**Kick-off memo: driverless fairway mower**

Golf clubs can't find enough greenkeepers for the early shift. They want a driverless, battery-electric reel mower that cuts fairways unattended and picks up its own clippings. It is a premium product: quality of cut and reliability sell it before price does. We plan 300 a year.

**Work**
- Cut at least 1.4 m in one pass, at heights from 8 to 40 mm set by hand, following uneven ground.
- Mow at up to 10 km/h with an even cut at the lowest height.
- Work an 8 hour shift on one charge, including runs between fairways. Recharge within 12 hours from a 230 V, 16 A outlet.
- Climb short banks of 30 degrees with a full load, and park on them.
- Turn on the spot without scuffing turf.
- Collect the clippings across the cut. Hold at least 110 litres and carry 120 kg, wet grass and soil included. Empty without help.

**Size and handling**
- At most 2.6 m long and 1.6 m high.
- Pass a 2.2 m gate with the cutting gear raised.
- At most 1,000 kg empty.
- A dead machine must be towable, and it must strap down on a trailer.

**Environment and safety**
- Outdoors, dew and rain, hosed down daily: electrical equipment to IP66.
- Stop functions to performance level d. The machine must feel contact at front and rear, and people must be able to stop it by hand.

**Our shop**
We build grounds-care machines, mainly by cutting, bending and welding metal. This volume won't pay for large steel moulds, and a small crew assembles by hand, so groups should be finished on the bench.

The designer's answer:

**What the course asks of the machine**

With 900 kg empty and 120 kg in the hopper, a 30 degree bank pulls back with 1,020 × 9.81 × 0.5 = 5,000 N. Rolling on turf, taken at 8 % of the load, adds 690 N. That climb sizes the drives; the lowest cut sizes the reels.

**Cutting and following the ground**

1. **Three 560 mm reels.** Two 720 mm reels would also give 1.4 m. Over a hollow of 10 m radius, however, a 720 mm reel bridges 720²/(8 × 10,000) = 6.5 mm, nearly the whole 8 mm cut. A 560 mm reel bridges 3.9 mm. Three reels with 40 mm overlaps cut 1,600 mm.

2. **Two reels ahead of the front axle, one between the axles.** The tyres run 500 to 720 mm from the centreline, behind front reels that cover 240 to 800 mm, so on a straight run no tyre flattens uncut grass. The front reels sit 490 mm ahead of the front axle and the centre one 475 mm behind it. With fixed front wheels the turning centre lies on that axle's line, so both rows swing out almost equally. At 1 m radius the overlap shifts by only 7 mm.

3. **Eleven blades at 2,200 rpm.** That makes 403 cuts a second, or 6.9 mm per cut at 10 km/h. Eight blades would give 9.5 mm and leave ribs in an 8 mm cut. A 1 kW motor drives each shaft directly through a key, with a steel counterweight opposite. The blades are C45 and the bedknife is O1 tool steel.

4. **Fine settings by hand.** The knife screw has 1 mm pitch and works 58 mm above the bedbar's pivot. One turn changes the gap by about 1 mm, so the 0.05 mm setting is 18 degrees of knob. Screws on two sliding legs move the front roller 90 mm, which gives cuts from about 5.5 to 50 mm.

5. **Each unit floats on three axes.** It has 7 degrees of roll and 5 of yaw each way, and 20.5 of pitch in all, with hard stops. The yaw stem stands almost over the reel, so the unit doesn't trail by itself. Polyurethane buffers centre it: 320 N/mm × 0.63 mm × 0.036 m = 7 N m per degree.

6. **Lift actuators that only push.** A lowered arm is therefore free to float. The raised centre unit is the worst case: about 60 kg at 0.66 m, plus the arm, makes about 410 N m. Over an 87 mm lever that is 4.7 kN, against 6 kN rated.

**Climbing banks and turning on turf**

7. **Four driven wheels.** The climb needs about 5,700 N × 0.235 m / 4 = 335 N m a wheel. Two driven wheels would need 670 N m each. Each wheel has a 2 kW motor and a 25:1 planetary reducer: 150 N m rated, 450 peak, and 11 km/h at 3,100 rpm. A 23 N m brake behind the motor can hold 575 N m at the wheel, though the reducer is rated for 500; parking needs 294.

8. **The rear wheels steer, 100 degrees each way.** Skid steering would drag the tyres sideways. Steering all four would add two more modules for no need. Turning about the front axle's middle takes 65 degrees, and turning about one front wheel takes 90. Twisting a standing tyre takes roughly 0.7 × 2,750 N × 0.07 m = 135 N m; the self-locking worm gear gives 150 rated and 300 peak.

9. **One forged shaft for six places.** The same 42CrMo4 shaft and taper bearings serve four hubs and two kingpins, so 1,800 a year justify a forging. The kingpin is critical. On the bank, 1,425 N at the ground acts 543 mm below its shoulder: 774 N m in a 35 mm section, or 184 MPa. Peak drive torque raises that to 247 MPa, and a brake that holds its full 575 N m to 316. Hence the tempering and a ground 1.2 mm radius; the fatigue strength at that notch has to be worked out before release.

10. **A rocking front axle.** Three degrees each way moves each front wheel about 32 mm, within which all four stay on the ground. With both front brakes locked, 4,900 N at the ground × 0.47 m gives 2,300 N m, or 13 kN at each bush of the 30 mm pin.

**Lifting and emptying the clippings**

11. **Two trailing intakes behind the reels.** Each has its own gauge wheels, 140 mm hose and fan. One full-width intake would bridge the hollows. Skirts close the gap to 8 mm. Air at 20 m/s there needs about 0.3 m³/s per fan, and leaves through 0.17 m² of screen at 3.5 m/s.

12. **A hopper floor at 45 degrees.** The load should slide out when the door opens, so no tipping frame is needed. Without friction, 120 kg pushes the door with 1,180 N. Taken 315 mm below the hinge, against the actuator's 195 mm, that is 1,900 N; the actuator holds 2,500.

**Power, cables and stopping**

13. **Battery on the rails between the axles.** Four LiFePO4 modules give 51.2 V × 510 Ah = 26 kWh. The space below belongs to the centre reel. The box's aluminium lid carries the controllers and takes their heat.

14. **Cables.** Looms run over the lid and down at the battery's front and rear. Leads that cross a pivot have slack, and clips hold the loop at each steering head. The hood's leads part at one plug.

15. **Two-channel stop.** A PL d controller reads the stop buttons, front and rear safety edges, tilt sensor and radio stop. It brakes first. After 1 s it removes drive torque and opens two contactors in series.

**Making 300 a year**

- Chassis, arms and unit frames: S235 and S355, sawn or laser-cut, bent and jig-welded. The pivot holes of the chassis and of the arms' main bosses are finished after welding, so distortion doesn't misalign them.
- Hood, side panels, fenders, apron and fascia: thermoformed ASA, trimmed on a router. The hood is about 1.2 × 1.7 m, far too large for a steel mould here. Most of the screw holes at the frame's stays leave 2 mm each way for growth.
- Rims and hub bells: gravity die-cast A356, with draft and blended corners, then turned at the seats.
- Camera pods, reflectors and height knobs: injection moulded, with 3 mm walls on most and draft.
- Height housings: sawn from an aluminium extrusion, then drilled and reamed.
- Hopper, door and intakes: aluminium sheet, bent and welded.
- Bought: motors, reducers, brakes, actuators, fans, bearings, tyres, battery modules, controllers and sensors.

**Assembly and service**

1. Weld the chassis. Hang the front axle, then fit the bench-built wheel drives and the steering.
2. Fit the arms and cutting units, centre first.
3. Fit the charger, battery box, modules and electronics lid.
4. Lower the upper frame over the battery. Add the hopper, door, fans and intakes.
5. Fit the covers, guard, mast and hood.

The upper frame's front cross tube lies over the battery's lid, so the lid can't lift straight off. Replacing a module means stripping the covers, parting hoses and cables and releasing the frame's twelve foot screws; I accept that for a rarely changed part.

**Check against the brief**

- Driverless mowing: RTK antennas, lidar, radar and cameras are drawn; finding the way and seeing obstacles with them are to be tested.
- Cut width: met, 1,600 mm.
- Cut height: met, about 5.5 to 50 mm. Following uneven ground is to be tested.
- Speed and even cut: met by calculation, 11 km/h and 6.9 mm per cut at 10 km/h.
- Eight hours: missed in heavy mowing, else to be tested. It allows an average of 3.3 kW. Reels and fans at full rating alone draw 113 A at 48 V, or 5.4 kW, and rolling at 10 km/h adds 800 N × 2.8 m/s = 2.2 kW, so continuous heavy mowing would miss it. Eight hours at 7.6 kW take 61 kWh, or 280 kg more battery, and 12 hours at the charger's 52 A put back only 32 kWh. This battery lasts 3.4 hours at that load, so would the buyer shorten the shift in heavy mowing, or allow more mass and a stronger outlet?
- Recharge: met by calculation. The charger's 3 kW at 58 V are 52 A, and 510 Ah / 52 A = 9.8 hours.
- 30 degree banks: drive and brake torque met. Rated torque sustains only about 10 degrees, so climbs must be short. Driving onto a bank with a sharp foot: missed. When the front tyres reach the slope, it stands (655 - 63) × tan 30° = 340 mm high under the front rollers, but the arms raise those units only 120 mm. A sharp crest stands about 150 mm high under the centre unit, which rises only 80 mm. All three must lift higher, unless the buyer can say that the banks begin and end gently enough. Heat, grip and tipping are to be tested.
- Turning on the spot: steering angles met; turf marks to be tested.
- Collecting: missed at the edges. About 30 mm on each side, and a 22 mm strip in the middle, lie outside the mouths. These must reach 800 mm outward and overlap in the middle, one ahead of the other; the room for that has to be worked out. Suction is to be tested.
- Hopper: about 130 litres gross. Clippings must heap above the inlets to fill it, so 110 litres in use is to be tested, as is emptying wet grass. The actuator holds 120 kg, but on the left only; the door's far corner may give an estimated 9 mm, to be tested.
- Length and height: met with the hopper door shut, 2,295 mm and 1,442 mm over the beacon. The open door adds about 330 mm while it empties. The front bumpers and fender edges may add 305 mm.
- Gate: met. The units swing out as they rise, to about 1.94 m resting on their roll stops and 2.1 m at worst.
- Mass: met as drawn, about 900 kg. The changes must stay within the other 100 kg, so the total is to be checked once they are drawn.
- IP66: missed. The fuse holder, branch fuses and bus block behind the battery are only covered. They must go into a sealed IP66 box, whose room, glands and cooling have to be worked out. The motors, the actuators and the other electrical parts outside, such as the battery disconnect, are bought to IP66. So are those with IP67, like the reel motors: that alone covers immersion, not jets.
- PL d: the controller is rated; the whole chain is to be assessed.
- Contact: missed at the front. The guard sits 490 mm behind the leading edge of the reel units, so low obstacles meet those first, and only sensors look ahead. The rear edge covers the middle 860 mm. A safety bumper must ride on each front unit, since a fixed one would strike the foot of a 30 degree bank, and edges must cover the rear fenders. Stopping takes 2.8 m/s × 0.8 s / 2 = 1.1 m on the level and more downhill, so a PL d scanner must slow the machine first. How low the bumpers can hang and still clear the bank, what backs the edges on the fenders' thin sheet, and where the scanner sees past the reel units have to be worked out. The traction controllers must limit reversing to 0.1 m/s, which isn't in the model yet, and the PL d assessment must cover that limit too. On the level, 0.1 m/s × 0.8 s / 2 = 40 mm, less than the rear edge's depth of 60, but its maker must confirm how much of that can be squeezed; reversing downhill is to be tested.
- Stopping by hand: met, with two buttons at the tail and one on each side panel. The tail's alone could be reached only from behind. The side ones sit above the rear fender, 880 mm high, so that nobody reaches in ahead of a rolling wheel.
- Strapping: met, with four lugs.
- Towing: met. The brakes release by hand, but the self-locking steering gears hold the wheels at the angle where they stopped. Each worm shaft therefore ends in a hexagon for a hand crank, which comes with the machine and goes in through a plugged hole in the fender. From full lock, a wheel is straight after 300 × 100 / 360 = 83 turns.
- Cost: not costed.

The model that follows doesn't have the front bumpers, fender edges, scanner, reversing limit, sealed fuse box and wider intakes yet. I hold its release for them, for the kingpin's fatigue strength and for the buyer's answers on the shift and the banks.

design.py (build123d, millimetres) builds the pieces and their assembly, and ends with product, the parts list, where each made piece names the folder of its shop programs. Its other words: bodies: what moves as one, the first standing still; joins: how the copies of a body hold; joints: a tree, each at 0 in the pose drawn; stops: copies that meet at the end of a range; loops: pins that close a linkage; couples: gears, screws, belts and cables; followers: pushed along until they touch; rolls: how it runs on the floor; springs: their two ends; cables: drawn only; order: each copy with the way it comes from, and how far; show: about six seconds of the product at work; along: threaded on before the wire is fixed; slings: cloth or cord fast to two bodies; bends: pressed aside as the other moves; carries: the load of its use; yearly: how many are made in a year; spec: the ratings, loads, sizes and flows of such a product; drives: what moves each axis; tools: tool points with their payload. Part 1 of 6:

FILE: design.py
"""Driverless triplex reel mower for golf courses: four driven wheels, two of them steered, three floating reel units and a vacuum hopper.

The machine faces -y, its left side is +x, and the front axle stands over the origin."""

import functools
import math
from collections import namedtuple
from contextlib import contextmanager

from build123d import *


# ================================================================ main sizes
WHEELBASE, HALF_TRACK = 1300, 610
TYRE_R, TYRE_WIDTH = 235, 220  # turf tyre 18.5 x 8.5-10
HEIGHT = 1400
REEL_D, REEL_LENGTH, BLADES = 125, 560, 11
CUT_HEIGHT = 15
UNIT_X, FRONT_REEL_Y = 520, -490
CENTRE_REEL_Y = 475
ROLL, YAW, PITCH = 7, 5, 10.25  # float of a unit, each way
PITCH_MIDDLE = -4  # of its float: set for 50, a unit stands 11.5 degrees nose up
LIFT = (-10, 16)
CENTRE_LIFT = (-7, 11)
INTAKE_LIFT = (-5, 11)  # of an intake's arm: its gauge wheels drop 55, and its lips rise to 120
STEER, ROCK, DOOR_SWING = 100, 3, 70
SIDES = (1, -1)

X, Y, Z = Vector(1, 0, 0), Vector(0, 1, 0), Vector(0, 0, 1)
UPWARD = (Align.CENTER, Align.CENTER, Align.MIN)
DOWNWARD = (Align.CENTER, Align.CENTER, Align.MAX)

S235, S355, STAINLESS = "mild steel S235", "structural steel S355", "stainless steel 304"
AL_BAR, AL_SHEET, AL_CAST = "aluminium 6061-T6", "aluminium 5052-H32", "aluminium A356"
LIME, CHARCOAL, BLACK, GREY = "#b2d820", "#3c3d40", "#1d1d1f", "#77787b"
LIME_PAINT, DARK_PAINT, BLACK_PAINT, GREY_PAINT = (f"{colour} paint" for colour in (LIME, CHARCOAL, BLACK, GREY))
DARK_PLASTIC, BLACK_PLASTIC = f"{CHARCOAL} plastic", f"{BLACK} plastic"

# ================================================================ list of pieces
PIECES, MAKERS = {}, {}


def made(name, material, finish, **more):
    """Enters a piece that the shop makes."""
    def enter(maker):
        PIECES[name] = {"folder": name.lower().replace(" ", "_"), "material": material, "finish": finish, **more}
        MAKERS[name] = functools.cache(maker)
        return MAKERS[name]
    return enter


def bought(name, sold_as, material=None, finish=None, grams=None, **more):
    """Enters a standard part, or one part of a unit that is sold as such."""
    def enter(maker):
        facts = {"bought": sold_as, "material": material, "finish": finish, "grams": grams, **more}
        PIECES[name] = {key: value for key, value in facts.items() if value is not None}
        MAKERS[name] = functools.cache(maker)
        return MAKERS[name]
    return enter


# ================================================================ features
COARSE = {3: 0.5, 4: 0.7, 5: 0.8, 6: 1, 8: 1.25, 10: 1.5, 12: 1.75, 16: 2, 20: 2.5}
CLEAR = {3: 3.4, 4: 4.5, 5: 5.5, 6: 6.6, 8: 9, 10: 11, 12: 13.5}
DRILL_POINT = 0.3  # of the diameter, at 118 degrees
CAST_FILLET, DRAFT, SHELL = 4, 1.5, 3  # SHELL: the wall of a moulding
Bore = namedtuple("Bore", "kind at along d depth pitch blind", defaults=(0, False))


def drilled(at, along, d, depth, blind=False):
    return Bore("drill", Vector(at), Vector(along), d, depth, 0, blind)


def reamed(at, along, d, depth, blind=False):
    return Bore("ream", Vector(at), Vector(along), d, depth, 0, blind)


def tapped(at, along, d, depth, blind=False, pitch=None):
    return Bore("tap", Vector(at), Vector(along), d, depth, pitch or COARSE[d], blind)


def counterbored(at, along, d, depth):
    return Bore("flat", Vector(at), Vector(along), d, depth, 0, True)


def countersunk(at, along, screw_d, depth):
    return Bore("sink", Vector(at), Vector(along), CLEAR[screw_d], depth, 2.3 * screw_d)


RIVET_NUTS = {5: (7, 10, 12), 6: (9, 12, 15), 8: (11, 14, 19)}  # hole, head and length


def nut_hole(at, along, screw_d, wall):
    """For a rivet nut that lies flush."""
    hole, head, _ = RIVET_NUTS[screw_d]
    return Bore("sink", Vector(at), Vector(along), hole, wall, head)


def pilot_depth(hole):
    """How deep the drill's full diameter goes."""
    if not hole.blind:
        return hole.depth
    return hole.depth + {"tap": 3 * hole.pitch, "ream": 0.6}.get(hole.kind, 0)


def cutter(hole):
    """The room that a hole takes."""
    r, deep = hole.d / 2, pilot_depth(hole)
    core = r - hole.pitch / 2 * (hole.kind == "tap")
    mouth = [(hole.pitch / 2, -0.5), (hole.pitch / 2, 0), (r, hole.pitch / 2 - r)] if hole.kind == "sink" else [(r, -0.5 if hole.blind else -hole.d / 2)]
    if not hole.blind:
        floor = [(r, hole.depth + 0.5), (0, hole.depth + 0.5)]
    elif hole.kind == "flat":
        floor = [(r, hole.depth), (0, hole.depth)]
    else:
        floor = [*([(r, hole.depth), (core, hole.depth)] if core < r else []), (core, deep), (0, deep + 2 * core * DRILL_POINT)]
    section = Face(Wire.make_polygon([(p, 0, q) for p, q in [(0, mouth[0][1]), *mouth, *floor]]))
    return Solid.revolve(section, 360, Axis.Z).moved(Plane(hole.at, z_dir=hole.along).location)


def cut_holes(holes):
    if holes:
        add([cutter(hole) for hole in holes], mode=Mode.SUBTRACT)


def thread(male, d, start, end, pitch=None):
    return {"male": male, "d": d, "pitch": pitch or COARSE[d], "from": list(start), "to": list(end)}


def circle_of(radius, count, start=0.0):
    """Points evenly spaced on a circle."""
    return [(radius * math.cos(a), radius * math.sin(a)) for a in (math.radians(start + 360 * k / count) for k in range(count))]


def rounded(points, radius=0.0):
    """A polygon with round corners, as a face in the XY plane; a third number gives a corner its own radius."""
    points = [(Vector(p[0], p[1]), p[2] if len(p) > 2 else radius) for p in points]
    ends, edges = [], []
    for (before, _), (corner, r), (after, _) in zip(points[-1:] + points, points, points[1:] + points[:1]):
        a, b = (before - corner).normalized(), (after - corner).normalized()
        half = math.radians(a.get_angle(b)) / 2
        ends.append((corner + a * (r / math.tan(half)), corner + b * (r / math.tan(half))))
        if r:
            edges.append(Edge.make_three_point_arc(ends[-1][0], corner + (a + b).normalized() * (r / math.sin(half) - r), ends[-1][1]))
    edges += [Edge.make_line(p[1], q[0]) for p, q in zip(ends, ends[1:] + ends[:1]) if (p[1] - q[0]).length > 1e-6]
    face = Face(Wire(edges))
    return face if face.normal_at().Z > 0 else -face


def corner_arcs(corners, radius):
    """The edges of a line in space whose corners are bent to a radius."""
    edges, here = [], corners[0]
    for before, corner, after in zip(corners, corners[1:], corners[2:]):
        a, b = (before - corner).normalized(), (after - corner).normalized()
        half = math.radians(a.get_angle(b)) / 2
        start, end = (corner + way * (radius / math.tan(half)) for way in (a, b))
        edges += [Edge.make_line(here, start), Edge.make_three_point_arc(start, corner + (a + b).normalized() * (radius / math.sin(half) - radius), end)]
        here = end
    return edges + [Edge.make_line(here, corners[-1])]


def oblong(x0, y0, x1, y1, radius=0.0):
    return rounded([(x0, y0), (x1, y0), (x1, y1), (x0, y1)], radius)


def disc(d, at=(0, 0)):
    return Face(Wire.make_circle(d / 2)).moved(Location(at))


def whole(half):
    """The right half of a symmetric outline, completed."""
    return half + [(-p[0], *p[1:]) for p in half[::-1] if p[0]]


def across(half):
    """The right half of a symmetric line, completed; it runs from left to right."""
    return [(-x, y) for x, y in half[::-1]] + half


def through(face, plane=Plane.XY, reach=2000):
    """A prism that runs right through the work."""
    return Solid.extrude(plane.offset(-reach) * face, plane.z_dir * 2 * reach)


def drafted(outline, z0, z1, inset=0.0, draft=DRAFT):
    """A moulded block that narrows from z0 to z1; outline(inset) gives its section."""
    narrowing = abs(z1 - z0) * math.tan(math.radians(draft))
    return Solid.make_loft([outline(inset + more).outer_wire().moved(Pos(0, 0, z)) for z, more in ((z0, 0), (z1, narrowing))], True)


def pillow(width, length, radius):
    """The outline of a box with round corners."""
    return lambda inset: oblong(inset - width / 2, inset - length / 2, width / 2 - inset, length / 2 - inset, radius - inset)


def boss(d, at, tip, root):
    """A moulded boss, d across at its tip."""
    return drafted(lambda inset: disc(d - 2 * inset, at), tip, root, draft=-0.75)


def cored(d, at, mouth, floor):
    """A moulded hole, d across at its mouth."""
    return drafted(lambda inset: disc(d - 2 * inset, at), mouth, floor, draft=0.6)


def plate(outline, thickness, windows=(), holes=()):
    """A flat piece on z = 0."""
    with BuildPart() as piece:
        with BuildSketch():
            add(outline)
            for window in windows:
                add(window, mode=Mode.SUBTRACT)
        extrude(amount=thickness, dir=Z)
        cut_holes(holes)
    return piece.part


def bar(width, height, length, holes=()):
    """A length of flat or square bar along z."""
    with BuildPart() as piece:
        Box(width, height, length, align=UPWARD)
        cut_holes(holes)
    return piece.part


def box_tube(section, length, holes=()):
    """A length of hollow section along z: width, height and wall."""
    width, height, wall = section
    with BuildPart() as piece:
        with BuildSketch():
            RectangleRounded(width, height, 1.5 * wall)
            RectangleRounded(width - 2 * wall, height - 2 * wall, 0.5 * wall, mode=Mode.SUBTRACT)
        extrude(amount=length)
        cut_holes(holes)
    return piece.part


def chamfered(profile):
    """The corners of a turned profile of (radius, z); a third number breaks that corner."""
    points = []
    for before, corner, after in zip(profile[-1:] + profile, profile, profile[1:] + profile[:1]):
        here = Vector(*corner[:2])
        ways = [Vector(*p[:2]) - here for p in (before, after)]
        points += [tuple(here + way.normalized() * corner[2])[:2] for way in ways] if len(corner) > 2 else [corner]
    return points


def revolved(profile):
    return Solid.revolve(Face(Wire.make_polygon([(r, 0, z) for r, z in chamfered(profile)])), 360, Axis.Z)


def turned(profile, holes=(), cuts=(), blends=(), radius=CAST_FILLET):
    """A round piece about z; the corners in 'blends' are rounded."""
    with BuildPart() as piece:
        with BuildSketch(Plane.XZ) as section:
            Polygon(*chamfered(profile), align=None)
            if blends:
                fillet([corner for corner in section.vertices() if (round(corner.X, 3), round(corner.Y, 3)) in blends], radius)
        revolve(axis=Axis.Z)
        cut_holes(holes)
        for cut in cuts:
            add(cut, mode=Mode.SUBTRACT)
    return piece.part


def sleeve(bore, outside, z0, z1, edge=0.0):
    corner = (edge,) if edge else ()
    return [(bore / 2, z0, *(corner if bore else ())), (outside / 2, z0, *corner), (outside / 2, z1, *corner), (bore / 2, z1, *(corner if bore else ()))]


Fold = namedtuple("Fold", "line thickness radius plane start end")


def folded(fold):
    """Sheet bent along a line of corner points, with the metal to the line's left, from start to end across the plane."""
    line, thickness, radius, plane, start, end = fold
    line = [Vector(p) for p in line]
    ways = [(b - a).normalized() for a, b in zip(line, line[1:])]
    lefts = [Z.cross(way) for way in ways]
    near, far = [(*tuple(line[0])[:2], 0)], [(*tuple(line[0] + lefts[0] * thickness)[:2], 0)]
    for corner, a, b in zip(line[1:], lefts, lefts[1:]):
        turns_left = a.cross(b).Z > 0
        near.append((*tuple(corner)[:2], radius + thickness * turns_left))
        far.append((*tuple(corner + (a + b) * (thickness / (1 + a.dot(b))))[:2], radius + thickness * (not turns_left)))
    ends = [(*tuple(line[-1])[:2], 0), (*tuple(line[-1] + lefts[-1] * thickness)[:2], 0)]
    return Solid.extrude(plane.offset(start) * rounded(near + ends + far[::-1]), plane.z_dir * (end - start))


def bent_strip(fold, holes=()):
    with BuildPart() as strip:
        add(folded(fold))
        cut_holes(holes)
    return strip.part


Keyway = namedtuple("Keyway", "width length depth radius z")  # a slot on the +x side of a shaft


def key_room(way, height=20):
    with BuildSketch(Plane((way.radius - way.depth, 0, way.z), x_dir=Z, z_dir=X)) as slot:
        SlotOverall(way.length, way.width)
    return Solid.extrude(slot.sketch.faces()[0], X * height)


def hub_keyway(way, height, z0, z1):
    """The keyway of a hub, DIN 6885."""
    return Solid.make_box(way.radius - way.depth + height + 0.3, way.width + 0.04, z1 - z0, Plane((0, -way.width / 2 - 0.02, z0)))


# ================================================================ standard parts
HEADS = {"ISO4762": {3: (5.5, 3, 2.5), 4: (7, 4, 3), 5: (8.5, 5, 4), 6: (10, 6, 5), 8: (13, 8, 6), 10: (16, 10, 8), 12: (18, 12, 10)},
         "ISO7380": {3: (5.7, 1.65, 2), 4: (7.6, 2.2, 2.5), 5: (9.5, 2.75, 3), 6: (10.5, 3.3, 4), 8: (14, 4.4, 5)},
         "ISO10642": {5: (11.2, 3.1, 3)}, "ISO4017": {12: (18, 7.5, 18)}, "TAPPING": {3.5: (6.6, 2.9, 2.5), 4.2: (8, 3.5, 3)}}  # across, high, key
SHOULDER_SCREWS = {8: (6, 11, 4.58, 2.6, 13, 5.5, 4, 3.3), 12: (10, 16, 7.91, 3, 18, 8, 6, 4.9),
                   20: (16, 22, 13.23, 4.8, 30, 14, 10, 8.8)}  # ISO 7379: thread and its length, neck and its length, head across and high, key and its depth


def hexagon(across_flats, z0, z1):
    return Solid.extrude(Face(Wire.make_polygon([(x, y, z0) for x, y in circle_of(across_flats / math.sqrt(3), 6)])), Z * (z1 - z0))


def make_screw(standard, d, length):
    wide, high, key = HEADS[standard][d]
    if standard == "ISO4017":
        with BuildPart() as bolt:
            add([revolved([(0, -length), (d / 2, -length, 0.1 * d), (d / 2, 0), (0, 0)]), hexagon(key, 0, high)])
        return bolt.part
    dome = [(d / 2, 0), (wide / 2, 0), (wide / 2, 0.15 * high), (0.42 * wide, 0.6 * high), (0.25 * wide, high), (0, high)]
    head = {"ISO4762": [(d / 2, 0), (wide / 2, 0), (wide / 2, high, 0.08 * d), (0, high)], "ISO10642": [(d / 2, -high), (wide / 2, 0), (0, 0)]}.get(standard, dome)
    return turned([(0, -length), (d / 2, -length, 0.1 * d), *head], cuts=[hexagon(key, head[-1][1] - 0.55 * high, head[-1][1] + 1)])


def screw(d, length, standard="ISO4762", finish=None):
    kind = {"ISO4762": "Cap screw", "ISO7380": "Button screw", "ISO10642": "Countersunk screw", "ISO4017": "Hexagon bolt", "TAPPING": "Tapping screw"}[standard]
    size = f"{'' if standard == 'TAPPING' else 'M'}{d}x{length}"
    if f"{kind} {size}" not in PIECES:
        bought(f"{kind} {size}", f"{standard} {size}", finish=finish)(lambda: make_screw(standard, d, length))
    return f"{kind} {size}"


def black_screw(d, length, standard="ISO7380"):
    return screw(d, length, standard, "black zinc-nickel steel")


def hexagon_nut(d, across_flats, high):
    with BuildPart() as nut:
        add(hexagon(across_flats, 0, high))
        Cylinder(d / 2, high, align=UPWARD, mode=Mode.SUBTRACT)
    return nut.part


def lock_nut(d, across_flats, high, top):
    with BuildPart() as nut:
        add([hexagon_nut(d, across_flats, high), revolved([(d / 2, high), (0.47 * across_flats, high), (0.4 * across_flats, top), (d / 2, top)])])
    return nut.part


@bought("Lock nut M5", "ISO7040 M5")
def make_lock_nut_m5():
    return lock_nut(5, 8, 4.7, 6.2)


@bought("Lock nut M6", "ISO7040 M6")
def make_lock_nut_m6():
    return lock_nut(6, 10, 5.2, 7)


@bought("Lock nut M10", "ISO7040 M10")
def make_lock_nut_m10():
    return lock_nut(10, 16, 8.4, 11.4)


@bought("Nut M10", "ISO4032 M10")
def make_nut():
    return hexagon_nut(10, 16, 8.4)


@bought("Jam nut M10", "ISO4035 M10")
def make_jam_nut():
    return hexagon_nut(10, 16, 5)


WASHER, SPACER, SHIM = 2, 1.6, 1


@bought("Washer M10", "ISO7089 M10")
def make_washer():
    return turned(sleeve(10.5, 20, 0, WASHER))


@bought("Washer M6", "ISO7089 M6")
def make_small_washer():
    return turned(sleeve(6.4, 12, 0, SPACER))


SET_SCREW = 16


@bought("Set screw M6x16", "ISO4026 M6x16")
def make_set_screw():
    return turned([(0, -SET_SCREW), (3, -SET_SCREW, 0.6), (3, 0), (0, 0)], cuts=[hexagon(3, -3.5, 1)])


@bought("Panel nut M16", "lock nut M16 x 1.5, tightened by hand", "PA6", BLACK_PLASTIC, 2, threads=[thread(False, 16, (0, 0, 0), (0, 0, 8), 1.5)])
def make_panel_nut():
    return hexagon_nut(16, 24, 8)


def rivet_nut(hole):
    """The nut for such a hole; the collar that folds up behind the wall is left off"""
    d, head, length = next((d, *sizes[1:]) for d, sizes in RIVET_NUTS.items() if sizes[0] == hole.d)
    name, r, neck = f"Rivet nut M{d}", hole.d / 2, d + 0.5 - length
    profile = [(d / 2, -length), (r, -length, 0.4), (r, r - head / 2), (head / 2, 0), (0.58 * d, 0), (0.58 * d, neck), (d / 2, neck)]
    if name not in PIECES:
        bought(name, f"knurled blind rivet nut M{d}, countersunk head, steel", "zinc steel", "zinc steel", round(d ** 3 / 75, 1),
               threads=[thread(False, d, (0, 0, neck), (0, 0, -length))])(lambda: turned(profile))
    return name


LIMITER_D, LIMITER_FLANGE, FLOAT_HOLE = 9, 1, 13  # in a FLOAT_HOLE a cover can shift and grow by 2 each way
LIMITERS = {"Limiter": 0, "Flanged limiter": 14, "Wide limiter": 18}  # across the flange


def limiter(length, kind="Flanged limiter"):
    """A sleeve that takes a screw's force through a plastic cover or a sliding plate."""
    name, r, flange = f"{kind} {length}", LIMITER_D / 2, LIMITERS[kind]
    top = [(r, length), (flange / 2, length), (flange / 2, length + LIMITER_FLANGE, 0.3), (CLEAR[6] / 2, length + LIMITER_FLANGE)] if flange else [(r, length), (CLEAR[6] / 2, length)]
    if name not in PIECES:
        bought(name, f"compression limiter M6, {LIMITER_D} x {length}{f', flange {flange}' * (flange > 0)}", S235, "black zinc-nickel steel",
               round(0.23 * length + flange ** 2 / 200, 1))(lambda: turned([(CLEAR[6] / 2, 0), (r, 0, 0.3), *top]))
    return name


CLIP_D, CLIP_WIDTH, CLIP_SCREW, CLIP_LEGS, CLIP_AXIS = 24, 15, 21, 2.2, 14.8


@bought("Cable clip", "rubber-lined cable clamp for a bundle of 24, band 15, screw M6", "zinc steel", "black zinc-nickel steel", 18)
def make_cable_clip():
    """The cables run along y; band and lining are one solid."""
    with BuildPart() as clip:
        with BuildSketch(Plane.XZ):
            add([disc(2 * CLIP_AXIS - 0.1, (0, CLIP_AXIS)), oblong(0, 0, CLIP_SCREW + CLIP_WIDTH / 2, CLIP_LEGS)])
            add(disc(CLIP_D, (0, CLIP_AXIS)), mode=Mode.SUBTRACT)
        extrude(amount=CLIP_WIDTH / 2, both=True)
        cut_holes([drilled((CLIP_SCREW, 0, CLIP_LEGS), -Z, 6.4, CLIP_LEGS)])
    return clip.part


CIRCLIP_GROOVE = (14.3, 1.1)


@bought("Circlip", "shaft circlip DIN 471 15 x 1, groove 14.3 x 1.1", "spring steel", "blackened spring steel", 0.7)
def make_circlip():
    inner = CIRCLIP_GROOVE[0] / 2
    with BuildPart() as ring:
        with BuildSketch():
            add([disc(2 * inner + 3.5, (0, 0.45)), oblong(-5, -inner - 2.9, 5, -5, 1)])
            add([disc(2 * inner), oblong(-1.65, -12, 1.65, 0)] + [disc(1.7, (s * 3.35, -8.4)) for s in SIDES], mode=Mode.SUBTRACT)
        extrude(amount=1, dir=Z)
    return ring.part


def make_shoulder_screw(d, length):
    """The shoulder's end lies on z = 0."""
    size, threaded, neck, neck_length, wide, high, key, socket = SHOULDER_SCREWS[d]
    top = length + high
    return turned([(0, -threaded), (size / 2, -threaded, 0.6 * COARSE[size]), (size / 2, -neck_length), (neck / 2, -neck_length), (neck / 2, 0), (d / 2 - 0.02, 0, 0.03 * d), (d / 2 - 0.02, length - 2),
                   (0.47 * d, length - 2), (0.47 * d, length), (wide / 2, length), (wide / 2, top, 0.04 * wide), (0, top)], cuts=[hexagon(key, top - socket, top + 1)])


def shoulder_screw(d, length):
    name, (size, threaded, _, neck_length, *_) = f"Shoulder screw {d}x{length}", SHOULDER_SCREWS[d]
    if name not in PIECES:
        bought(name, f"shoulder screw {d} x {length}, M{size}, ISO 7379, 12.9, with locking patch", "alloy steel 12.9", "blackened steel", round(d * d * (length + 2 * d) / 162),
               threads=[thread(True, size, (0, 0, -neck_length), (0, 0, -threaded))])(lambda: make_shoulder_screw(d, length))
    return name


def spring_pin(d, length):
    name, wall = f"Spring pin {d}x{length}", {6: 1.2, 8: 1.5}[d]
    if name not in PIECES:
        bought(name, f"spring pin ISO 8752 {d} x {length}, heavy duty", "spring steel", "blackened steel",
               round(wall * (d - wall) * length / 43, 1))(lambda: turned(sleeve(d - 2 * wall, d, 0, length, 0.4)))
    return name


def dowel(d, length):
    """A stop pin that lies captive between two blind holes."""
    name = f"Dowel {d}x{length}"
    if name not in PIECES:
        bought(name, f"hardened dowel pin {d} m6 x {length}, steel, ISO 8734", "hardened steel, 60 HRC", "ground steel",
               round(d * d * length / 162, 1))(lambda: turned(sleeve(0, d + 0.01, 0, length, 0.1 * d)))
    return name


BUSH_FLANGE, SMALL_BUSH_FLANGE, AXLE_BUSH_FLANGE = 1.5, 1, 2


@bought("Pivot bush", "flanged composite bush 20 x 23 x 16.5, flange 30", "mild steel strip with sintered bronze and PTFE lining", "tin-plated steel", 16)
def make_pivot_bush():
    return turned([(10.03, -15), (11.5, -15, 0.5), (11.5, 0), (15, 0), (15, BUSH_FLANGE), (10.03, BUSH_FLANGE, 0.5)])


@bought("Pitch bush", "flanged composite bush 12 x 14 x 12, flange 20", "mild steel strip with sintered bronze and PTFE lining", "tin-plated steel", 5)
def make_pitch_bush():
    return turned([(6.025, -11), (7, -11, 0.4), (7, 0), (10, 0), (10, SMALL_BUSH_FLANGE), (6.025, SMALL_BUSH_FLANGE, 0.4)])


@bought("Axle bush", "flanged composite bush 30 x 34 x 26, flange 42", "mild steel strip with sintered bronze and PTFE lining", "tin-plated steel", 45)
def make_axle_bush():
    return turned([(15.03, -24), (17, -24, 0.6), (17, 0), (21, 0), (21, AXLE_BUSH_FLANGE), (15.03, AXLE_BUSH_FLANGE, 0.6)])


def ball_bearing_rings(bore, outside, width):
    """Inner and outer ring, the outer with its balls and seals."""
    land, groove = (bore / 2 + share * (outside - bore) for share in (0.16, 0.11))
    race = [(land, 0), (land, 0.25 * width), (groove, 0.42 * width), (groove, 0.58 * width), (land, 0.75 * width), (land, width)]
    return [(bore / 2, width, 0.5), (bore / 2, 0, 0.5), *race], [(outside / 2, 0, 0.5), (outside / 2, width, 0.5), *[(r + 0.05, z) for r, z in race[::-1]]]


REEL_BEARING, ROLLER_BEARING = (20, 47, 14), (15, 32, 9)


@bought("Reel bearing inner ring", "sealed ball bearing 6204-2RS, 20 x 47 x 14", "bearing steel 100Cr6", "ground steel", 40)
def make_reel_bearing_inner_ring():
    return turned(ball_bearing_rings(*REEL_BEARING)[0])


@bought("Reel bearing outer ring", "sealed ball bearing 6204-2RS, 20 x 47 x 14", "bearing steel 100Cr6", "ground steel", 65)
def make_reel_bearing_outer_ring():
    return turned(ball_bearing_rings(*REEL_BEARING)[1])


@bought("Roller bearing inner ring", "sealed stainless ball bearing S6002-2RS, 15 x 32 x 9, C3", "stainless steel 420", "ground steel", 12)
def make_roller_bearing_inner_ring():
    return turned(ball_bearing_rings(*ROLLER_BEARING)[0])


@bought("Roller bearing outer ring", "sealed stainless ball bearing S6002-2RS, 15 x 32 x 9, C3", "stainless steel 420", "ground steel", 18)
def make_roller_bearing_outer_ring():
    return turned(ball_bearing_rings(*ROLLER_BEARING)[1])


TAPER_WIDTH = 18.25
TAPER_BEARING = "taper roller bearing 30207, 35 x 72 x 18.25"


@bought("Taper bearing cup", TAPER_BEARING, "bearing steel 100Cr6", "ground steel", 106)
def make_taper_bearing_cup():
    return turned([(29, 0), (36, 0, 1.2), (36, 15), (32.7, 15)])


@bought("Taper bearing cone", TAPER_BEARING, "bearing steel 100Cr6 ring and rollers", "ground steel", 214)
def make_taper_bearing_cone():
    """Inner ring with its crown of rollers."""
    return turned([(17.5, 1.25, 0.5), (21.5, 1.25), (21.5, 3.4), (29.75, 3.4), (32.6, 15), (25.5, 15), (25.5, TAPER_WIDTH), (17.5, TAPER_WIDTH, 1.2)])


def lip_seal(bore, outside, width):
    r, big = bore / 2, outside / 2
    return turned([(r, 0), (big, 0, 0.5), (big, width), (big - 1.5, width), (big - 1.5, 2), (r + 2.5, 2), (r + 2.5, width - 1), (r, width - 1)])


@bought("Hub seal", "rotary shaft seal 50 x 72 x 8, type A, nbr", "rubber NBR", "black rubber", 30)
def make_hub_seal():
    return lip_seal(50, 72, 8)


@bought("Reel seal", "rotary shaft seal 25 x 40 x 7, type A, nbr", "rubber NBR", "black rubber", 9)
def make_reel_seal():
    return lip_seal(25, 40, 7)


ROLLER_SEAL = 7


@bought("Roller seal", "rotary shaft seal 15 x 32 x 7, with dust lip, nbr", "rubber NBR", "black rubber", 6)
def make_roller_seal():
    return lip_seal(*ROLLER_BEARING[:2], ROLLER_SEAL)


WAVE_HIGH, WAVE_SHEET = 2.2, 0.6


@bought("Wave washer", "wave spring washer for bearing 6204, 46.6 x 39.2 x 0.6, 90 N", "spring steel", "bright steel", 2.3, flexible=True)
def make_wave_washer():
    """At its working height; free, it is 3.9 high."""
    wave, turns = (WAVE_HIGH - WAVE_SHEET) / 2, [math.radians(10 * k) for k in range(36)]
    rims = [Edge.make_spline([(d / 2 * math.cos(a), d / 2 * math.sin(a), wave + wave * math.cos(3 * a)) for a in turns], periodic=True) for d in (39.2, 46.6)]
    with BuildPart() as washer:
        extrude(Face.make_surface_from_curves(*rims), amount=WAVE_SHEET, dir=Z)
    return washer.part


@bought("Knob pin", "spring pin ISO 8752 4 x 45", "spring steel", "blackened steel", 2.8)
def make_knob_pin():
    return turned(sleeve(2.4, 4, -22.5, 22.5, 0.3))


# ================================================================ covers
# A cover is drawn as a net of corner points on its outer face, with the lengths over which its creases are blended.
# Its base is the plane of the forming tool's table; the router trims it square to that plane.
Cover = namedtuple("Cover", "base corners row_blends column_blends")
WALL = 3.5  # ASA sheet after drawing
APRON_THINNED = 0.45  # its deeper draw thins it more
FORMED_WALL, APRON_WALL = 3.58, 3.18  # under the screws' heads
MITRE_LIMIT = 1.5  # keeps the wall even in sharp creases
RUN_OUT, RIM_INSET = 12, 5  # of the formed sheet beyond its net, and of the trim within it
SMOOTH = 999  # a blend that runs on to the middle of the next facet
RAKE = 4.25  # of the hood's and the apron's rim


def both_sides(half):
    """Rows of points from the middle outward, completed by their mirror image."""
    return [[(-x, y, z) for x, y, z in row[::-1] if x] + row for row in half]


def both_ends(half):
    """Rows that follow each other from the middle outward, completed by their mirror image."""
    return [[(-x, y, z) for x, y, z in row] for row in half[::-1]] + half


def raked(origin, angle):
    return Plane(origin, x_dir=X, z_dir=Z.rotate(Axis.X, angle))


ROOF = raked((0, 640, 1233), 4)  # the flat deck between the hood's shoulders
FLANK = Plane((468, 150, 0), x_dir=Y.rotate(Axis.Z, -4.3), z_dir=X.rotate(Axis.Z, -4.3))  # the facet under the wing
HAUNCH_X, FENDER_X, FASCIA_BACK, BAND_Y = 584, 548, 62, -145
BAND_CORNER, BAND_END = (246, BAND_Y), (476, 85)  # the fascia's upright band, in plan


def deck(x, y):
    return x, y, ROOF.origin.Z - (y - ROOF.origin.Y) * ROOF.z_dir.Y / ROOF.z_dir.Z


def flank(y, z):
    return FLANK.origin.X - (y - FLANK.origin.Y) * FLANK.z_dir.Y / FLANK.z_dir.X, y, z


HOOD = Cover(raked((0, -141, 916), RAKE), both_sides([  # crown, deck edge, shoulder crease, flank, rim
    [(0, -182, 898), (170, -174, 898), (226, -168, 898), (262, -160, 898), (296, -146, 898)],
    [(0, -152, 944), (175, -142, 947), (230, -134, 948), (278, -114, 944), (352, -96, 906)],
    [(0, 10, 1028), (195, 12, 1031), (254, 12, 1032), (362, 18, 1002), (470, 14, 928)],
    [(0, 230, 1121), (210, 230, 1113), (264, 230, 1110), (410, 215, 1064), (492, 195, 968)],
    [deck(0, 640), deck(252, 640), (294, 640, 1230), (458, 640, 1152), (520, 635, 1030)],
    [deck(0, 790), deck(252, 790), (308, 790, 1260), (492, 770, 1174), (556, 755, 1037)],
    [deck(0, 1000), deck(252, 1000), (324, 1000, 1285), (538, 980, 1178), (608, 960, 984)],
    [deck(0, 1270), deck(252, 1270), (348, 1240, 1266), (545, 1205, 1178), (604, 1190, 1002)],
    [(0, 1510, 1205), (255, 1505, 1205), (392, 1478, 1196), (538, 1395, 1150), (566, 1385, 1038)],
    [(0, 1545, 1042), (260, 1540, 1042), (412, 1530, 1042), (490, 1490, 1042), (532, 1445, 1035)]]),
    [20, SMOOTH, SMOOTH, 24, SMOOTH, SMOOTH, 45, SMOOTH], [SMOOTH, 26, 12, SMOOTH, 12, 26, SMOOTH])

SIDE = Cover(Plane.YZ, [  # nose chamfer, flank, flare, haunch, undercut, rear corner
    [(405, 20, 990), (455, 175, 1010), (490, 685, 1075), (566, 965, 1060), (568, 1120, 1060), (568, 1150, 1060), (556, 1320, 1070), (470, 1490, 1070)],
    [(438, 20, 900), flank(175, 925), flank(668, 975), (HAUNCH_X, 818, 958), (HAUNCH_X, 1100, 958), (HAUNCH_X, 1130, 958), (HAUNCH_X, 1335, 958), (474, 1490, 958)],
    [(425, -5, 790), flank(50, 775), flank(592, 785), (HAUNCH_X, 745, 797), (HAUNCH_X, 1050, 797), (HAUNCH_X, 1078, 800), (HAUNCH_X, 1310, 820), (474, 1490, 820)],
    [(402, -40, 715), flank(100, 715), flank(562, 715), (577, 705, 725), (576, 995, 725), (556, 1040, 725), (550, 1325, 725), (470, 1490, 725)],
    [(430, 130, 495), flank(268, 495), flank(484, 495), (552, 590, 495), (555, 862, 495), (550, 905, 495), (545, 1330, 495), (468, 1490, 495)]],
    [9, 9, 9], [8, 9, 9, 8, 8, 40])
SIDE_OUTLINE = [(67, 948), (190, 976), (640, 1040), (760, 1040), (960, 1012), (1190, 1022), (1380, 1046), (1468, 1046), (1468, 750), (1018, 750),
                (876, 515), (246, 515), (146, 592), (-12, 726), (14, 762), (67, 772)]

FASCIA = Cover(Plane((0, FASCIA_BACK, 0), x_dir=X, z_dir=-Y), both_sides([  # brow, light band, cheek, scoop
    [(170, -134, 975), (200, -134, 975), (240, -126, 975), (440, 85, 975)],
    [(170, BAND_Y, 900), (200, BAND_Y, 900), (*BAND_CORNER, 900), (*BAND_END, 900)],
    [(170, BAND_Y, 822), (200, BAND_Y, 822), (*BAND_CORNER, 822), (*BAND_END, 822)],
    [(160, -172, 808), (186, -172, 808), (262, -152, 800), (474, 85, 800)],
    [(160, -150, 780), (192, -171, 786), (266, -152, 782), (472, 85, 782)],
    [(208, -140, 700), (244, -162, 700), (278, -140, 700), (450, 85, 700)]]),
    [6, 6, 12, 6], [16, 8, 8, 8, 8, 16])
FASCIA_OUTLINE = whole([(262, 914), (330, 918), (430, 938), (480, 950), (480, 790), (392, 776), (366, 724), (290, 716)])
LAMP_OUTLINE = [(198, 838), (198, 866), (250, 875), (345, 888), (425, 896), (433, 882), (382, 830), (318, 813), (255, 817)]
STRIP_WINDOW = (-190, 836, 190, 868)
DEPTH_CAMERA_WINDOW = (-50, 878, 50, 903)

APRON = Cover(raked((0, -505, 452), RAKE), both_ends([  # top edge, two terraces, brow, rim
    [(72, -180, 694), (72, -262, 680), (72, -296, 668), (72, -320, 640), (72, -446, 616), (72, -466, 592), (72, -478, 560)],
    [(128, -180, 694), (128, -262, 680), (128, -296, 668), (128, -320, 640), (128, -446, 616), (128, -478, 556), (128, -514, 442)],
    [(258, -176, 694), (270, -255, 680), (276, -290, 668), (280, -316, 640), (276, -444, 616), (296, -478, 556), (308, -516, 426)],
    [(292, -118, 694), (312, -178, 680), (324, -212, 664), (332, -242, 634), (342, -332, 610), (356, -366, 574), (366, -394, 518)],
    [(320, -75, 694), (342, -125, 676), (360, -162, 648), (382, -195, 614), (418, -280, 600), (432, -312, 594), (440, -332, 566)],
    [(338, -48, 694), (360, -88, 674), (384, -120, 642), (415, -156, 610), (500, -276, 608), (535, -306, 602), (552, -324, 572)],
    [(356, -20, 694), (376, -44, 672), (398, -62, 636), (435, -86, 610), (530, -135, 620), (566, -145, 614), (592, -152, 576)],
    [(372, 8, 694), (388, 4, 668), (405, 0, 630), (445, -4, 604), (545, -25, 606), (582, -35, 600), (608, -42, 568)],
    [(384, 62, 672), (396, 84, 630), (410, 110, 580), (432, 132, 545), (555, 132, 494), (602, 116, 490), (630, 104, 470)]]),
    [SMOOTH, SMOOTH, 25, SMOOTH, SMOOTH, 55, 10, 10, 10, 10, 55, SMOOTH, SMOOTH, 25, SMOOTH, SMOOTH], [14, 14, 14, 14, SMOOTH])

FENDER = Cover(Plane.YZ.offset(FENDER_X), [  # inner edge, shoulder, arch crease, lip
    [(530, 868, 470), (700, 922, 481), (716, 985, 486), (724, 1030, 488)],
    [(530, 884, 525), (700, 938, 558), (718, 1030, 520), (728, 1055, 505)],
    [(530, 1028, 748), (684, 1072, 728), (724, 1118, 592), (738, 1100, 536)],
    [(530, 1490, 748), (676, 1425, 730), (724, 1410, 590), (738, 1375, 538)],
    [(530, 1560, 600), (700, 1495, 575), (726, 1468, 520), (738, 1440, 475)],
    [(530, 1582, 378), (700, 1532, 386), (724, 1508, 388), (738, 1482, 390)]],
    [25, 30, 55, 70], [22, 10])


def blended(lines, blends):
    """Control points along each line with its corners blended, and the runs of them that make one facet or blend."""
    gaps = [sum((line[k + 1] - line[k]).length for line in lines) / len(lines) for k in range(len(lines[0]) - 1)]
    steps, runs = [(0, 0)], []
    for k, blend in enumerate(blends, 1):
        before, after = min(blend / gaps[k - 1], 0.5), min(blend / gaps[k], 0.5)
        if steps[-1] != (k - 1, 1 - before):
            steps.append((k - 1, 1 - before))
            runs.append(slice(len(steps) - 2, len(steps)))
        steps += [(k, 0), (k, after)]
        runs.append(slice(len(steps) - 3, len(steps)))
    steps.append((len(gaps) - 1, 1))
    runs.append(slice(len(steps) - 2, len(steps)))
    return [[line[k] + (line[k + 1] - line[k]) * t for k, t in steps] for line in lines], runs


def cover_net(cover, depth=0.0, drop=0.0):
    """The control net of a cover over its base, so deep under its outer face and dropped so far, with its runs both ways."""
    rows, athwart = blended([[cover.base.to_local_coords(Vector(p)) for p in row] for row in cover.corners], cover.column_blends)
    columns, along = blended(list(zip(*rows)), cover.row_blends)
    net = [list(row) for row in zip(*columns)]
    high, wide = len(net), len(net[0])
    outward = math.copysign(1, sum((net[i + 1][j] - net[i][j]).cross(net[i][j + 1] - net[i][j]).Z for i in range(high - 1) for j in range(wide - 1)))

    def sunk(i, j):
        normals = [((net[i + a][j] - net[i][j]).cross(net[i][j + b] - net[i][j]) * (a * b * outward)).normalized()
                   for a in (-1, 1) for b in (-1, 1) if 0 <= i + a < high and 0 <= j + b < wide]
        mean = sum(normals, Vector()).normalized()
        return net[i][j] - mean * depth * min(len(normals) / sum(n.dot(mean) for n in normals), MITRE_LIMIT) - Z * drop

    return [[sunk(i, j) for j in range(wide)] for i in range(high)], along, athwart


def cover_faces(net, along, athwart):
    return [Face.make_bezier_surface([row[b] for row in net[a]]) for a in along for b in athwart]


def cover_border(net, along, athwart):
    """Control points of each edge round a net, in turn."""
    return ([net[0][b] for b in athwart] + [[row[-1] for row in net[a]] for a in along]
            + [net[-1][b][::-1] for b in athwart[::-1]] + [[row[0] for row in net[a]][::-1] for a in along[::-1]])


def between(outer, inner):
    """The solid between two nets of one pattern."""
    rim = [Face.make_bezier_surface([a, b]) for a, b in zip(cover_border(*outer), cover_border(*inner))]
    return Solid(Shell(cover_faces(*outer) + cover_faces(*inner) + rim))


def grown(net, by):
    """A net whose border has moved outward along its facets."""
    def moved(p, q):
        return p + (q - p) * min(-by / (q - p).length, 0.6)

    rows, along, athwart = net
    rows = [[moved(row[0], row[1]), *row[1:-1], moved(row[-1], row[-2])] for row in rows]
    return [list(map(moved, rows[0], rows[1])), *rows[1:-1], list(map(moved, rows[-1], rows[-2]))], along, athwart


def skin(cover, start=0.0, end=WALL):
    return between(*(grown(cover_net(cover, depth), RUN_OUT) for depth in (start, end)))


def rim_outline(cover):
    """A trim line that follows the cover's own border, just inside it."""
    edges = [[Vector(p.X, p.Y) for p in edge] for edge in cover_border(*grown(cover_net(cover, WALL), -RIM_INSET))]
    return Face(Wire([Edge.make_bezier(*edge) if len(edge) > 2 else Edge.make_line(*edge) for edge in edges]))


def formed(cover, outline, windows=(), holes=(), thinned=0):
    """A thermoformed cover on its base, trimmed and drilled."""
    with BuildPart() as piece:
        add(skin(cover, thinned))
        add(Solid.extrude(outline, Z * 1000), mode=Mode.INTERSECT)
        for window in windows:
            add(through(window), mode=Mode.SUBTRACT)
        cut_holes(holes)
    return piece.part


def mirrored(part, plane=Plane.YZ):
    with BuildPart() as piece:
        add(part.mirror(plane))
    return piece.part


COVERS = {"hood": HOOD, "side": SIDE, "fascia": FASCIA, "apron": APRON, "fender": FENDER}


@functools.cache
def inner_face(cover):
    return Shell(cover_faces(*cover_net(COVERS[cover], WALL))).moved(COVERS[cover].base.location)


@functools.cache
def nearest(cover, point):
    """The spot of a cover's inner face that is nearest to a point inside it, and the way out there."""
    spot = inner_face(cover).closest_points(Vertex(*point))[0]
    return spot, (spot - Vector(point)).normalized()


def hole_through(cover, spot, out, d, proud=WALL):
    """A hole square to a cover, in the cover's own coordinates."""
    base = COVERS[cover].base
    mouth = base.to_local_coords(spot + out * proud)
    return drilled(mouth, base.to_local_coords(spot + out * (proud - 1)) - mouth, d, proud + 1 + d / 10)


def flipped(v, side=-1):
    """A point or direction of the left side, on either side."""
    v = Vector(v)
    return Vector(side * v.X, v.Y, v.Z)


# ================================================================ chassis
RAIL_TUBE, BEAM_TUBE, FRAME_TUBE = (60, 80, 5), (80, 80, 5), (30, 30, 3)
RAIL_X, RAIL_LOW, RAIL_TOP, RAIL_END = 280, 480, 560, 1440
RAIL_Z, RAIL_GAP = (RAIL_LOW + RAIL_TOP) / 2, 2 * RAIL_X - RAIL_TUBE[0]
CROSS_TUBE_Y = (1160, RAIL_END - RAIL_TUBE[0] / 2)
HEAVY, MOUNT_PLATE, NUT_PLATE = 12, 16, 22  # plate under a pivot screw's head, of wheel mounts, and where a pivot's thread goes in
BOSS_LENGTH = 84
FORK_GAP = BOSS_LENGTH + 2 * BUSH_FLANGE + 0.5  # between the two plates of a pivot
ROCK_Z, AXLE_Z = 470, 405
AXLE_PIN_D, AXLE_BOSS_LENGTH = 30, 200  # all four brakes closed, 2300 N m give 13 kN at each bush and 110 MPa in the pin
HANGER_Y = AXLE_BOSS_LENGTH / 2 + AXLE_BUSH_FLANGE + 0.5
CROSS_PIN_Y = -HANGER_Y - NUT_PLATE / 2
POST_Y = (-30, 964)  # feet of the upper frame
FOOT_HOLE = 32
TRAY_SCREW_Y = (97, 395, 693)
PAN_SCREW_Y = (1235, 1400)
VALANCE_SCREW_X = 150
REAR_POST = (425, WHEELBASE + 20)
BEAM_END, BEAM_TOP = 530, RAIL_TOP + BEAM_TUBE[1]
OUTRIGGER_Y, OUTRIGGER_Z, OUTRIGGER_END = 966, 515, 675
INTAKE_X, INTAKE_Y = 390, 860

# float head of a cutting unit, over the ground and behind the reel's axis
STEM_Y, HEAD_FRONT, HEAD_LENGTH, HEAD_LOW, HEAD_TOP, ROLL_Z = 22, -4, 86.5, 275, 335, 310
NOSE_FRONT = HEAD_FRONT + HEAD_LENGTH + BUSH_FLANGE  # face of the arm's nose block
NOSE_LENGTH, ARM_WIDTH, CHEEK = 65, 70, 6

# lift arm, measured from its pivot: outward and up
ARM_PIVOT = (110, 490)
ARM_TIP = (UNIT_X - ARM_PIVOT[0], ROLL_Z - ARM_PIVOT[1])
ROD_PIN, ANCHOR = (225, -140), (-75, -85)
ARM_Y = FRONT_REEL_Y + NOSE_FRONT + NOSE_LENGTH + ARM_WIDTH / 2
CENTRE_PIVOT_Y = CENTRE_REEL_Y + NOSE_FRONT + NOSE_LENGTH + ARM_TIP[0] + ARM_WIDTH / 2
RAIL_START = ARM_Y + FORK_GAP / 2 + NUT_PLATE
NOSE_PLATE_Y = ARM_Y - FORK_GAP / 2 - HEAVY
POD_Z, POD_SCREW_X = 488, 48

RAIL_HOLES = ([nut_hole((0, RAIL_TUBE[1] / 2, y - RAIL_START), -Y, 8, RAIL_TUBE[2]) for y in (*TRAY_SCREW_Y, *(post + s * FOOT_HOLE for post in POST_Y for s in SIDES))]
              + [nut_hole((0, -RAIL_TUBE[1] / 2, y - RAIL_START), Y, 8, RAIL_TUBE[2]) for y in PAN_SCREW_Y])


@made("Rail", S355, BLACK_PAINT)
def make_rail():
    return box_tube(RAIL_TUBE, RAIL_END - RAIL_START, RAIL_HOLES)


CROSS_TUBE_HOLES = [nut_hole((RAIL_TUBE[0] / 2, 0, RAIL_GAP / 2 + s * VALANCE_SCREW_X), -X, 8, RAIL_TUBE[2]) for s in SIDES]


@made("Cross tube", S355, BLACK_PAINT)
def make_cross_tube():
    return box_tube(RAIL_TUBE, RAIL_GAP, CROSS_TUBE_HOLES)


STEERING_BEAM_HOLES = [nut_hole((REAR_POST[1] - WHEELBASE, BEAM_TUBE[1] / 2, BEAM_END + s * REAR_POST[0] + k * FOOT_HOLE), -Y, 8, BEAM_TUBE[2]) for s in SIDES for k in SIDES]


@made("Steering beam", S355, BLACK_PAINT)
def make_steering_beam():
    return box_tube(BEAM_TUBE, 2 * BEAM_END, STEERING_BEAM_HOLES)


HEAD_PLATE, HEAD_PLATE_END, HEAD_SCREWS, HEAD_CLIP = 20, 75, circle_of(59, 4, 45), -200
HEAD_PLATE_HOLES = [tapped((x, y, HEAD_PLATE), -Z, 10, HEAD_PLATE) for x, y in HEAD_SCREWS] + [tapped((HEAD_CLIP + CLIP_SCREW, 0, 0), Z, 6, 12, True)]


@made("Head plate", S355, BLACK_PAINT)
def make_head_plate():
    outline = rounded([(-220, -55), (-90, -75), (HEAD_PLATE_END, -75), (HEAD_PLATE_END, 75), (-90, 75), (-220, 55)], 10)
    return plate(outline, HEAD_PLATE, [disc(96.6)], HEAD_PLATE_HOLES)


def pivot_holes(threaded, pivots, anchors=()):
    """The plate under the screws' heads takes their shoulders, the other one their threads."""
    return [tapped((*at, NUT_PLATE), -Z, SHOULDER_SCREWS[d][0], NUT_PLATE) if threaded else drilled((*at, HEAVY), -Z, d + 0.2, HEAVY)
            for d, points in ((20, pivots), (12, anchors)) for at in points]


ARM_PIVOTS = [(s * ARM_PIVOT[0], ARM_PIVOT[1]) for s in SIDES]
ARM_ANCHORS = [(s * (ARM_PIVOT[0] + ANCHOR[0]), ARM_PIVOT[1] + ANCHOR[1]) for s in SIDES]
FRONT_PLATE_HOLES = pivot_holes(True, ARM_PIVOTS, ARM_ANCHORS)
NOSE_PLATE_HOLES = pivot_holes(False, ARM_PIVOTS, ARM_ANCHORS) + [tapped((s * POD_SCREW_X, POD_Z, HEAVY), -Z, 8, HEAVY) for s in SIDES]


@made("Front plate", S355, BLACK_PAINT)
def make_front_plate():
    return plate(rounded(whole([(70, 382), (160, 440), (RAIL_X + 38, RAIL_LOW - 8), (RAIL_X + 38, RAIL_TOP + 8)]), 8), NUT_PLATE, holes=FRONT_PLATE_HOLES)


@made("Nose plate", S355, BLACK_PAINT)
def make_nose_plate():
    return plate(rounded(whole([(70, 382), (150, 465), (150, RAIL_TOP + 8)]), 8), HEAVY, holes=NOSE_PLATE_HOLES)


@made("Nose bridge", S355, BLACK_PAINT)
def make_nose_bridge():
    return box_tube(RAIL_TUBE, FORK_GAP)


AXLE_HANGER = rounded(whole([(40, ROCK_Z - 32), (RAIL_GAP / 2, RAIL_LOW + 8, 0), (RAIL_GAP / 2, RAIL_TOP - 8, 0)]), 20)
FRONT_HANGER_HOLES = [reamed((0, ROCK_Z, NUT_PLATE), -Z, AXLE_PIN_D, NUT_PLATE), drilled((0, ROCK_Z - 32, NUT_PLATE / 2), Y, 8, 62, True)]
REAR_HANGER_HOLES = [reamed((0, ROCK_Z, MOUNT_PLATE), -Z, AXLE_PIN_D, MOUNT_PLATE)]


@made("Front hanger", S355, BLACK_PAINT)
def make_front_hanger():
    return plate(AXLE_HANGER, NUT_PLATE, holes=FRONT_HANGER_HOLES)


@made("Rear hanger", S355, BLACK_PAINT)
def make_rear_hanger():
    return plate(AXLE_HANGER, MOUNT_PLATE, holes=REAR_HANGER_HOLES)


LUG_BACK, LUG_END = CROSS_TUBE_Y[0] - RAIL_TUBE[0] / 2, CROSS_TUBE_Y[0] + 22
CENTRE_LUG = rounded([(CENTRE_PIVOT_Y - 36, 460), (CENTRE_PIVOT_Y - 36, 520), (LUG_BACK, RAIL_TOP - 8, 0), (LUG_BACK, RAIL_LOW, 0), (LUG_END, RAIL_LOW, 0),
                      (LUG_END, 380), (CENTRE_PIVOT_Y + 45, 380)], 15)
CENTRE_POINTS = [(CENTRE_PIVOT_Y, ARM_PIVOT[1])], [(CENTRE_PIVOT_Y - ANCHOR[0], ARM_PIVOT[1] + ANCHOR[1])]
LEFT_CENTRE_LUG_HOLES, RIGHT_CENTRE_LUG_HOLES = pivot_holes(False, *CENTRE_POINTS), pivot_holes(True, *CENTRE_POINTS)


@made("Left centre lug", S355, BLACK_PAINT)
def make_left_centre_lug():
    return plate(CENTRE_LUG, HEAVY, holes=LEFT_CENTRE_LUG_HOLES)


@made("Right centre lug", S355, BLACK_PAINT)
def make_right_centre_lug():
    return plate(CENTRE_LUG, NUT_PLATE, holes=RIGHT_CENTRE_LUG_HOLES)


AXLE_STOP = (24, 20, 50)
AXLE_DROP = ROCK_Z - AXLE_Z - BEAM_TUBE[1] / 2  # from the pivot to the beam's top

AXLE_STOP_X = (AXLE_DROP - (ROCK_Z - RAIL_LOW + AXLE_STOP[1]) * math.cos(math.radians(ROCK))) / math.sin(math.radians(ROCK)) - AXLE_STOP[0] / 2


@made("Axle stop", S235, BLACK_PAINT)
def make_axle_stop():
    return bar(*AXLE_STOP)


OUTRIGGER_START = RAIL_X + RAIL_TUBE[0] / 2
OUTRIGGER_LOW = OUTRIGGER_Z - FRAME_TUBE[1] / 2


@made("Outrigger", S235, BLACK_PAINT)
def make_outrigger():
    return box_tube(FRAME_TUBE, OUTRIGGER_END - OUTRIGGER_START)


@made("Outrigger cap", S235, BLACK_PAINT)
def make_outrigger_cap():
    return plate(oblong(-17, -17, 17, 17, 3), 4)


STUD_HOLE, TAB_SHEET, SIDE_RANGER = 16.5, 3, (660, 460)


@made("Ranger tab", S235, BLACK_PAINT)
def make_ranger_tab():
    return plate(rounded(whole([(20, SIDE_RANGER[1] - 20, 10), (20, OUTRIGGER_LOW, 0)])), TAB_SHEET, [disc(STUD_HOLE, (0, SIDE_RANGER[1]))])


LASHING_Y = (-170, 1110)


@made("Lashing lug", S355, BLACK_PAINT)
def make_lashing_lug():
    """Under each rail, front and rear, for a tow rope or a trailer's straps."""
    return plate(rounded(whole([(28, -66, 26), (48, 0, 0)])), HEAVY, [disc(32, (0, -32))])


# Each intake trails on an arm of its own, from a bracket under the sill.
INTAKE_ARM_X, INTAKE_PIVOT, INTAKE_ANCHOR = 430, (320, 450), (380, 520)
BRACKET_TUBE, BRACKET_Y, INTAKE_BOSS, LUG_SHEET = (50, 50, 4), 300, (50, 60, 40), 8
LUG_IN = INTAKE_BOSS[1] / 2 + SMALL_BUSH_FLANGE + 0.5
INTAKE_LUG_HOLES = [drilled((*pin, LUG_SHEET), -Z, 12.1, LUG_SHEET) for pin in (INTAKE_PIVOT, INTAKE_ANCHOR)]


@made("Intake bracket", S355, BLACK_PAINT)
def make_intake_bracket():
    return box_tube(BRACKET_TUBE, INTAKE_ARM_X + LUG_IN + LUG_SHEET + 2.5 - OUTRIGGER_START)


@made("Intake lug", S355, BLACK_PAINT)
def make_intake_lug():
    back, under = BRACKET_Y + BRACKET_TUBE[0] / 2, RAIL_Z - BRACKET_TUBE[1] / 2
    (pivot_y, pivot_z), (anchor_y, anchor_z) = INTAKE_PIVOT, INTAKE_ANCHOR
    outline = rounded([(pivot_y - 35, under, 0), (back, under, 0), (back, anchor_z + 18, 0), (anchor_y + 20, anchor_z + 18), (anchor_y + 20, anchor_z - 22), (pivot_y + 20, pivot_z - 25), (pivot_y - 35, pivot_z - 25)], 16)
    return plate(outline, LUG_SHEET, holes=INTAKE_LUG_HOLES)


EARTH_AT, EARTH_FLANGE, EARTH_LUG = (-RAIL_X, 860), 2, 1


@bought("Earth stud", "weld stud M6 x 12 with contact flange 13", S235, "copper", 5, threads=[thread(True, 6, (0, 0, EARTH_FLANGE), (0, 0, EARTH_FLANGE + 12))])
def make_earth_stud():
    return turned([(0, 0), (6.5, 0), (6.5, EARTH_FLANGE), (3, EARTH_FLANGE), (3, EARTH_FLANGE + 12, 0.6), (0, EARTH_FLANGE + 12)])


@bought("Earth lug", "crimped ring terminal M6, 2.5 mm2", "copper", "tin-plated steel", 1.5)
def make_earth_lug():
    with BuildPart() as lug:
        add(plate(rounded(whole([(2.5, -16, 0), (6, -2, 4), (6, 6, 5.9)])), EARTH_LUG, [disc(6.4)]))
        with Locations((0, -16, 2.6)):
            Cylinder(2.5, 10, rotation=(90, 0, 0))
    return lug.part


PAN_Y, PAN_LOW, PAN_SHEET = (1205, 1430), 335, 3
CHARGER_SCREW_X = 165
BELLY_PAN_HOLES = [nut_hole((s * CHARGER_SCREW_X, sum(PAN_Y) / 2, PAN_LOW + PAN_SHEET), -Z, 5, PAN_SHEET) for s in SIDES]

BELLY_PAN = Fold(across([(RAIL_GAP / 2 - 2, PAN_LOW), (RAIL_GAP / 2 - 2, RAIL_LOW - PAN_SHEET), (RAIL_X + 25, RAIL_LOW - PAN_SHEET)]), PAN_SHEET, PAN_SHEET, Plane.XZ, -PAN_Y[1], -PAN_Y[0])


@made("Belly pan", S235, BLACK_PAINT)
def make_belly_pan():
    with BuildPart() as pan:
        add(folded(BELLY_PAN))
        add([through(disc(CLEAR[8], (s * RAIL_X, y))) for s in SIDES for y in PAN_SCREW_Y], mode=Mode.SUBTRACT)
        cut_holes(BELLY_PAN_HOLES)
    return pan.part


VALANCE_SHEET, REAR_RANGER, TAIL_LAMP, DOOR_SWITCH = 2, (338, 515), (390, 515), (424, 554)
VALANCE_UNITS = [(name, s * x, z) for name, (x, z) in (("Ranger", REAR_RANGER), ("Tail lamp", TAIL_LAMP)) for s in SIDES] + [("Door switch", *DOOR_SWITCH)]


@made("Valance", S235, DARK_PAINT)
def make_valance():
    """Under the hopper's sill."""
    windows = [disc(CLEAR[8], (s * VALANCE_SCREW_X, RAIL_Z)) for s in SIDES] + [disc(STUD_HOLE, (x, z)) for _, x, z in VALANCE_UNITS]
    return plate(rounded(whole([(410, RAIL_LOW + 2, 12), (438, RAIL_Z, 12), (438, RAIL_TOP + 10), (410, RAIL_TOP + 10), (410, RAIL_TOP + 1)]), 3), VALANCE_SHEET, windows)


PORT_X, PORT_Y, PORT_Z, PORT_SHEET = -504, (652, 728), 478, 4
PORT_PANEL = Fold([(PORT_X, PORT_Z - 42), (PORT_X, RAIL_TOP - 22), (-OUTRIGGER_START, RAIL_TOP - 22)][::-1], PORT_SHEET, PORT_SHEET, Plane.XZ, -PORT_Y[1] - 38, -PORT_Y[0] + 38)


@made("Port panel", S235, BLACK_PAINT)
def make_port_panel():
    """Holds the charge port and the disconnect under the right sill."""
    with BuildPart() as panel:
        add(folded(PORT_PANEL))
        add([through(disc(40.5, (y, PORT_Z)), Plane.YZ) for y in PORT_Y], mode=Mode.SUBTRACT)
    return panel.part


# ---------------------------------------------------------------- front axle
MOUNT_FACE = -120  # of a wheel drive, from the tyre's middle
MOUNT_SCREWS, MOUNT_R, MOUNT_PILOT = circle_of(87, 6), 105, 154
MOUNT_BACK = MOUNT_FACE - MOUNT_PLATE
AXLE_END = HALF_TRACK + MOUNT_BACK
AXLE_BOSS = 2 * AXLE_DROP


@made("Axle beam", S355, BLACK_PAINT)
def make_axle_beam():
    return box_tube(BEAM_TUBE, 2 * AXLE_END)


AXLE_BOSS_HOLES = [reamed((0, 0, AXLE_BOSS_LENGTH), -Z, 34, AXLE_BOSS_LENGTH)]


@made("Axle boss", S355, BLACK_PAINT)
def make_axle_boss():
    return bar(AXLE_BOSS, AXLE_BOSS, AXLE_BOSS_LENGTH, AXLE_BOSS_HOLES)


AXLE_PIN = sleeve(0, AXLE_PIN_D - 0.04, -HANGER_Y - NUT_PLATE - 3, HANGER_Y + MOUNT_PLATE + 3, 1.5)
AXLE_PIN_HOLES = [drilled((AXLE_PIN_D / 2, 0, CROSS_PIN_Y), -X, 8, AXLE_PIN_D)]


@made("Axle pin", STAINLESS, "stainless steel")
def make_axle_pin():
    """Lies in both hangers; a spring pin keeps it from turning and sliding."""
    return turned(AXLE_PIN, AXLE_PIN_HOLES)


def mount_holes(face):
    return [drilled((x, y, face), -Z, CLEAR[10], MOUNT_PLATE) for x, y in MOUNT_SCREWS]


AXLE_PLATE_HOLES = mount_holes(MOUNT_PLATE)
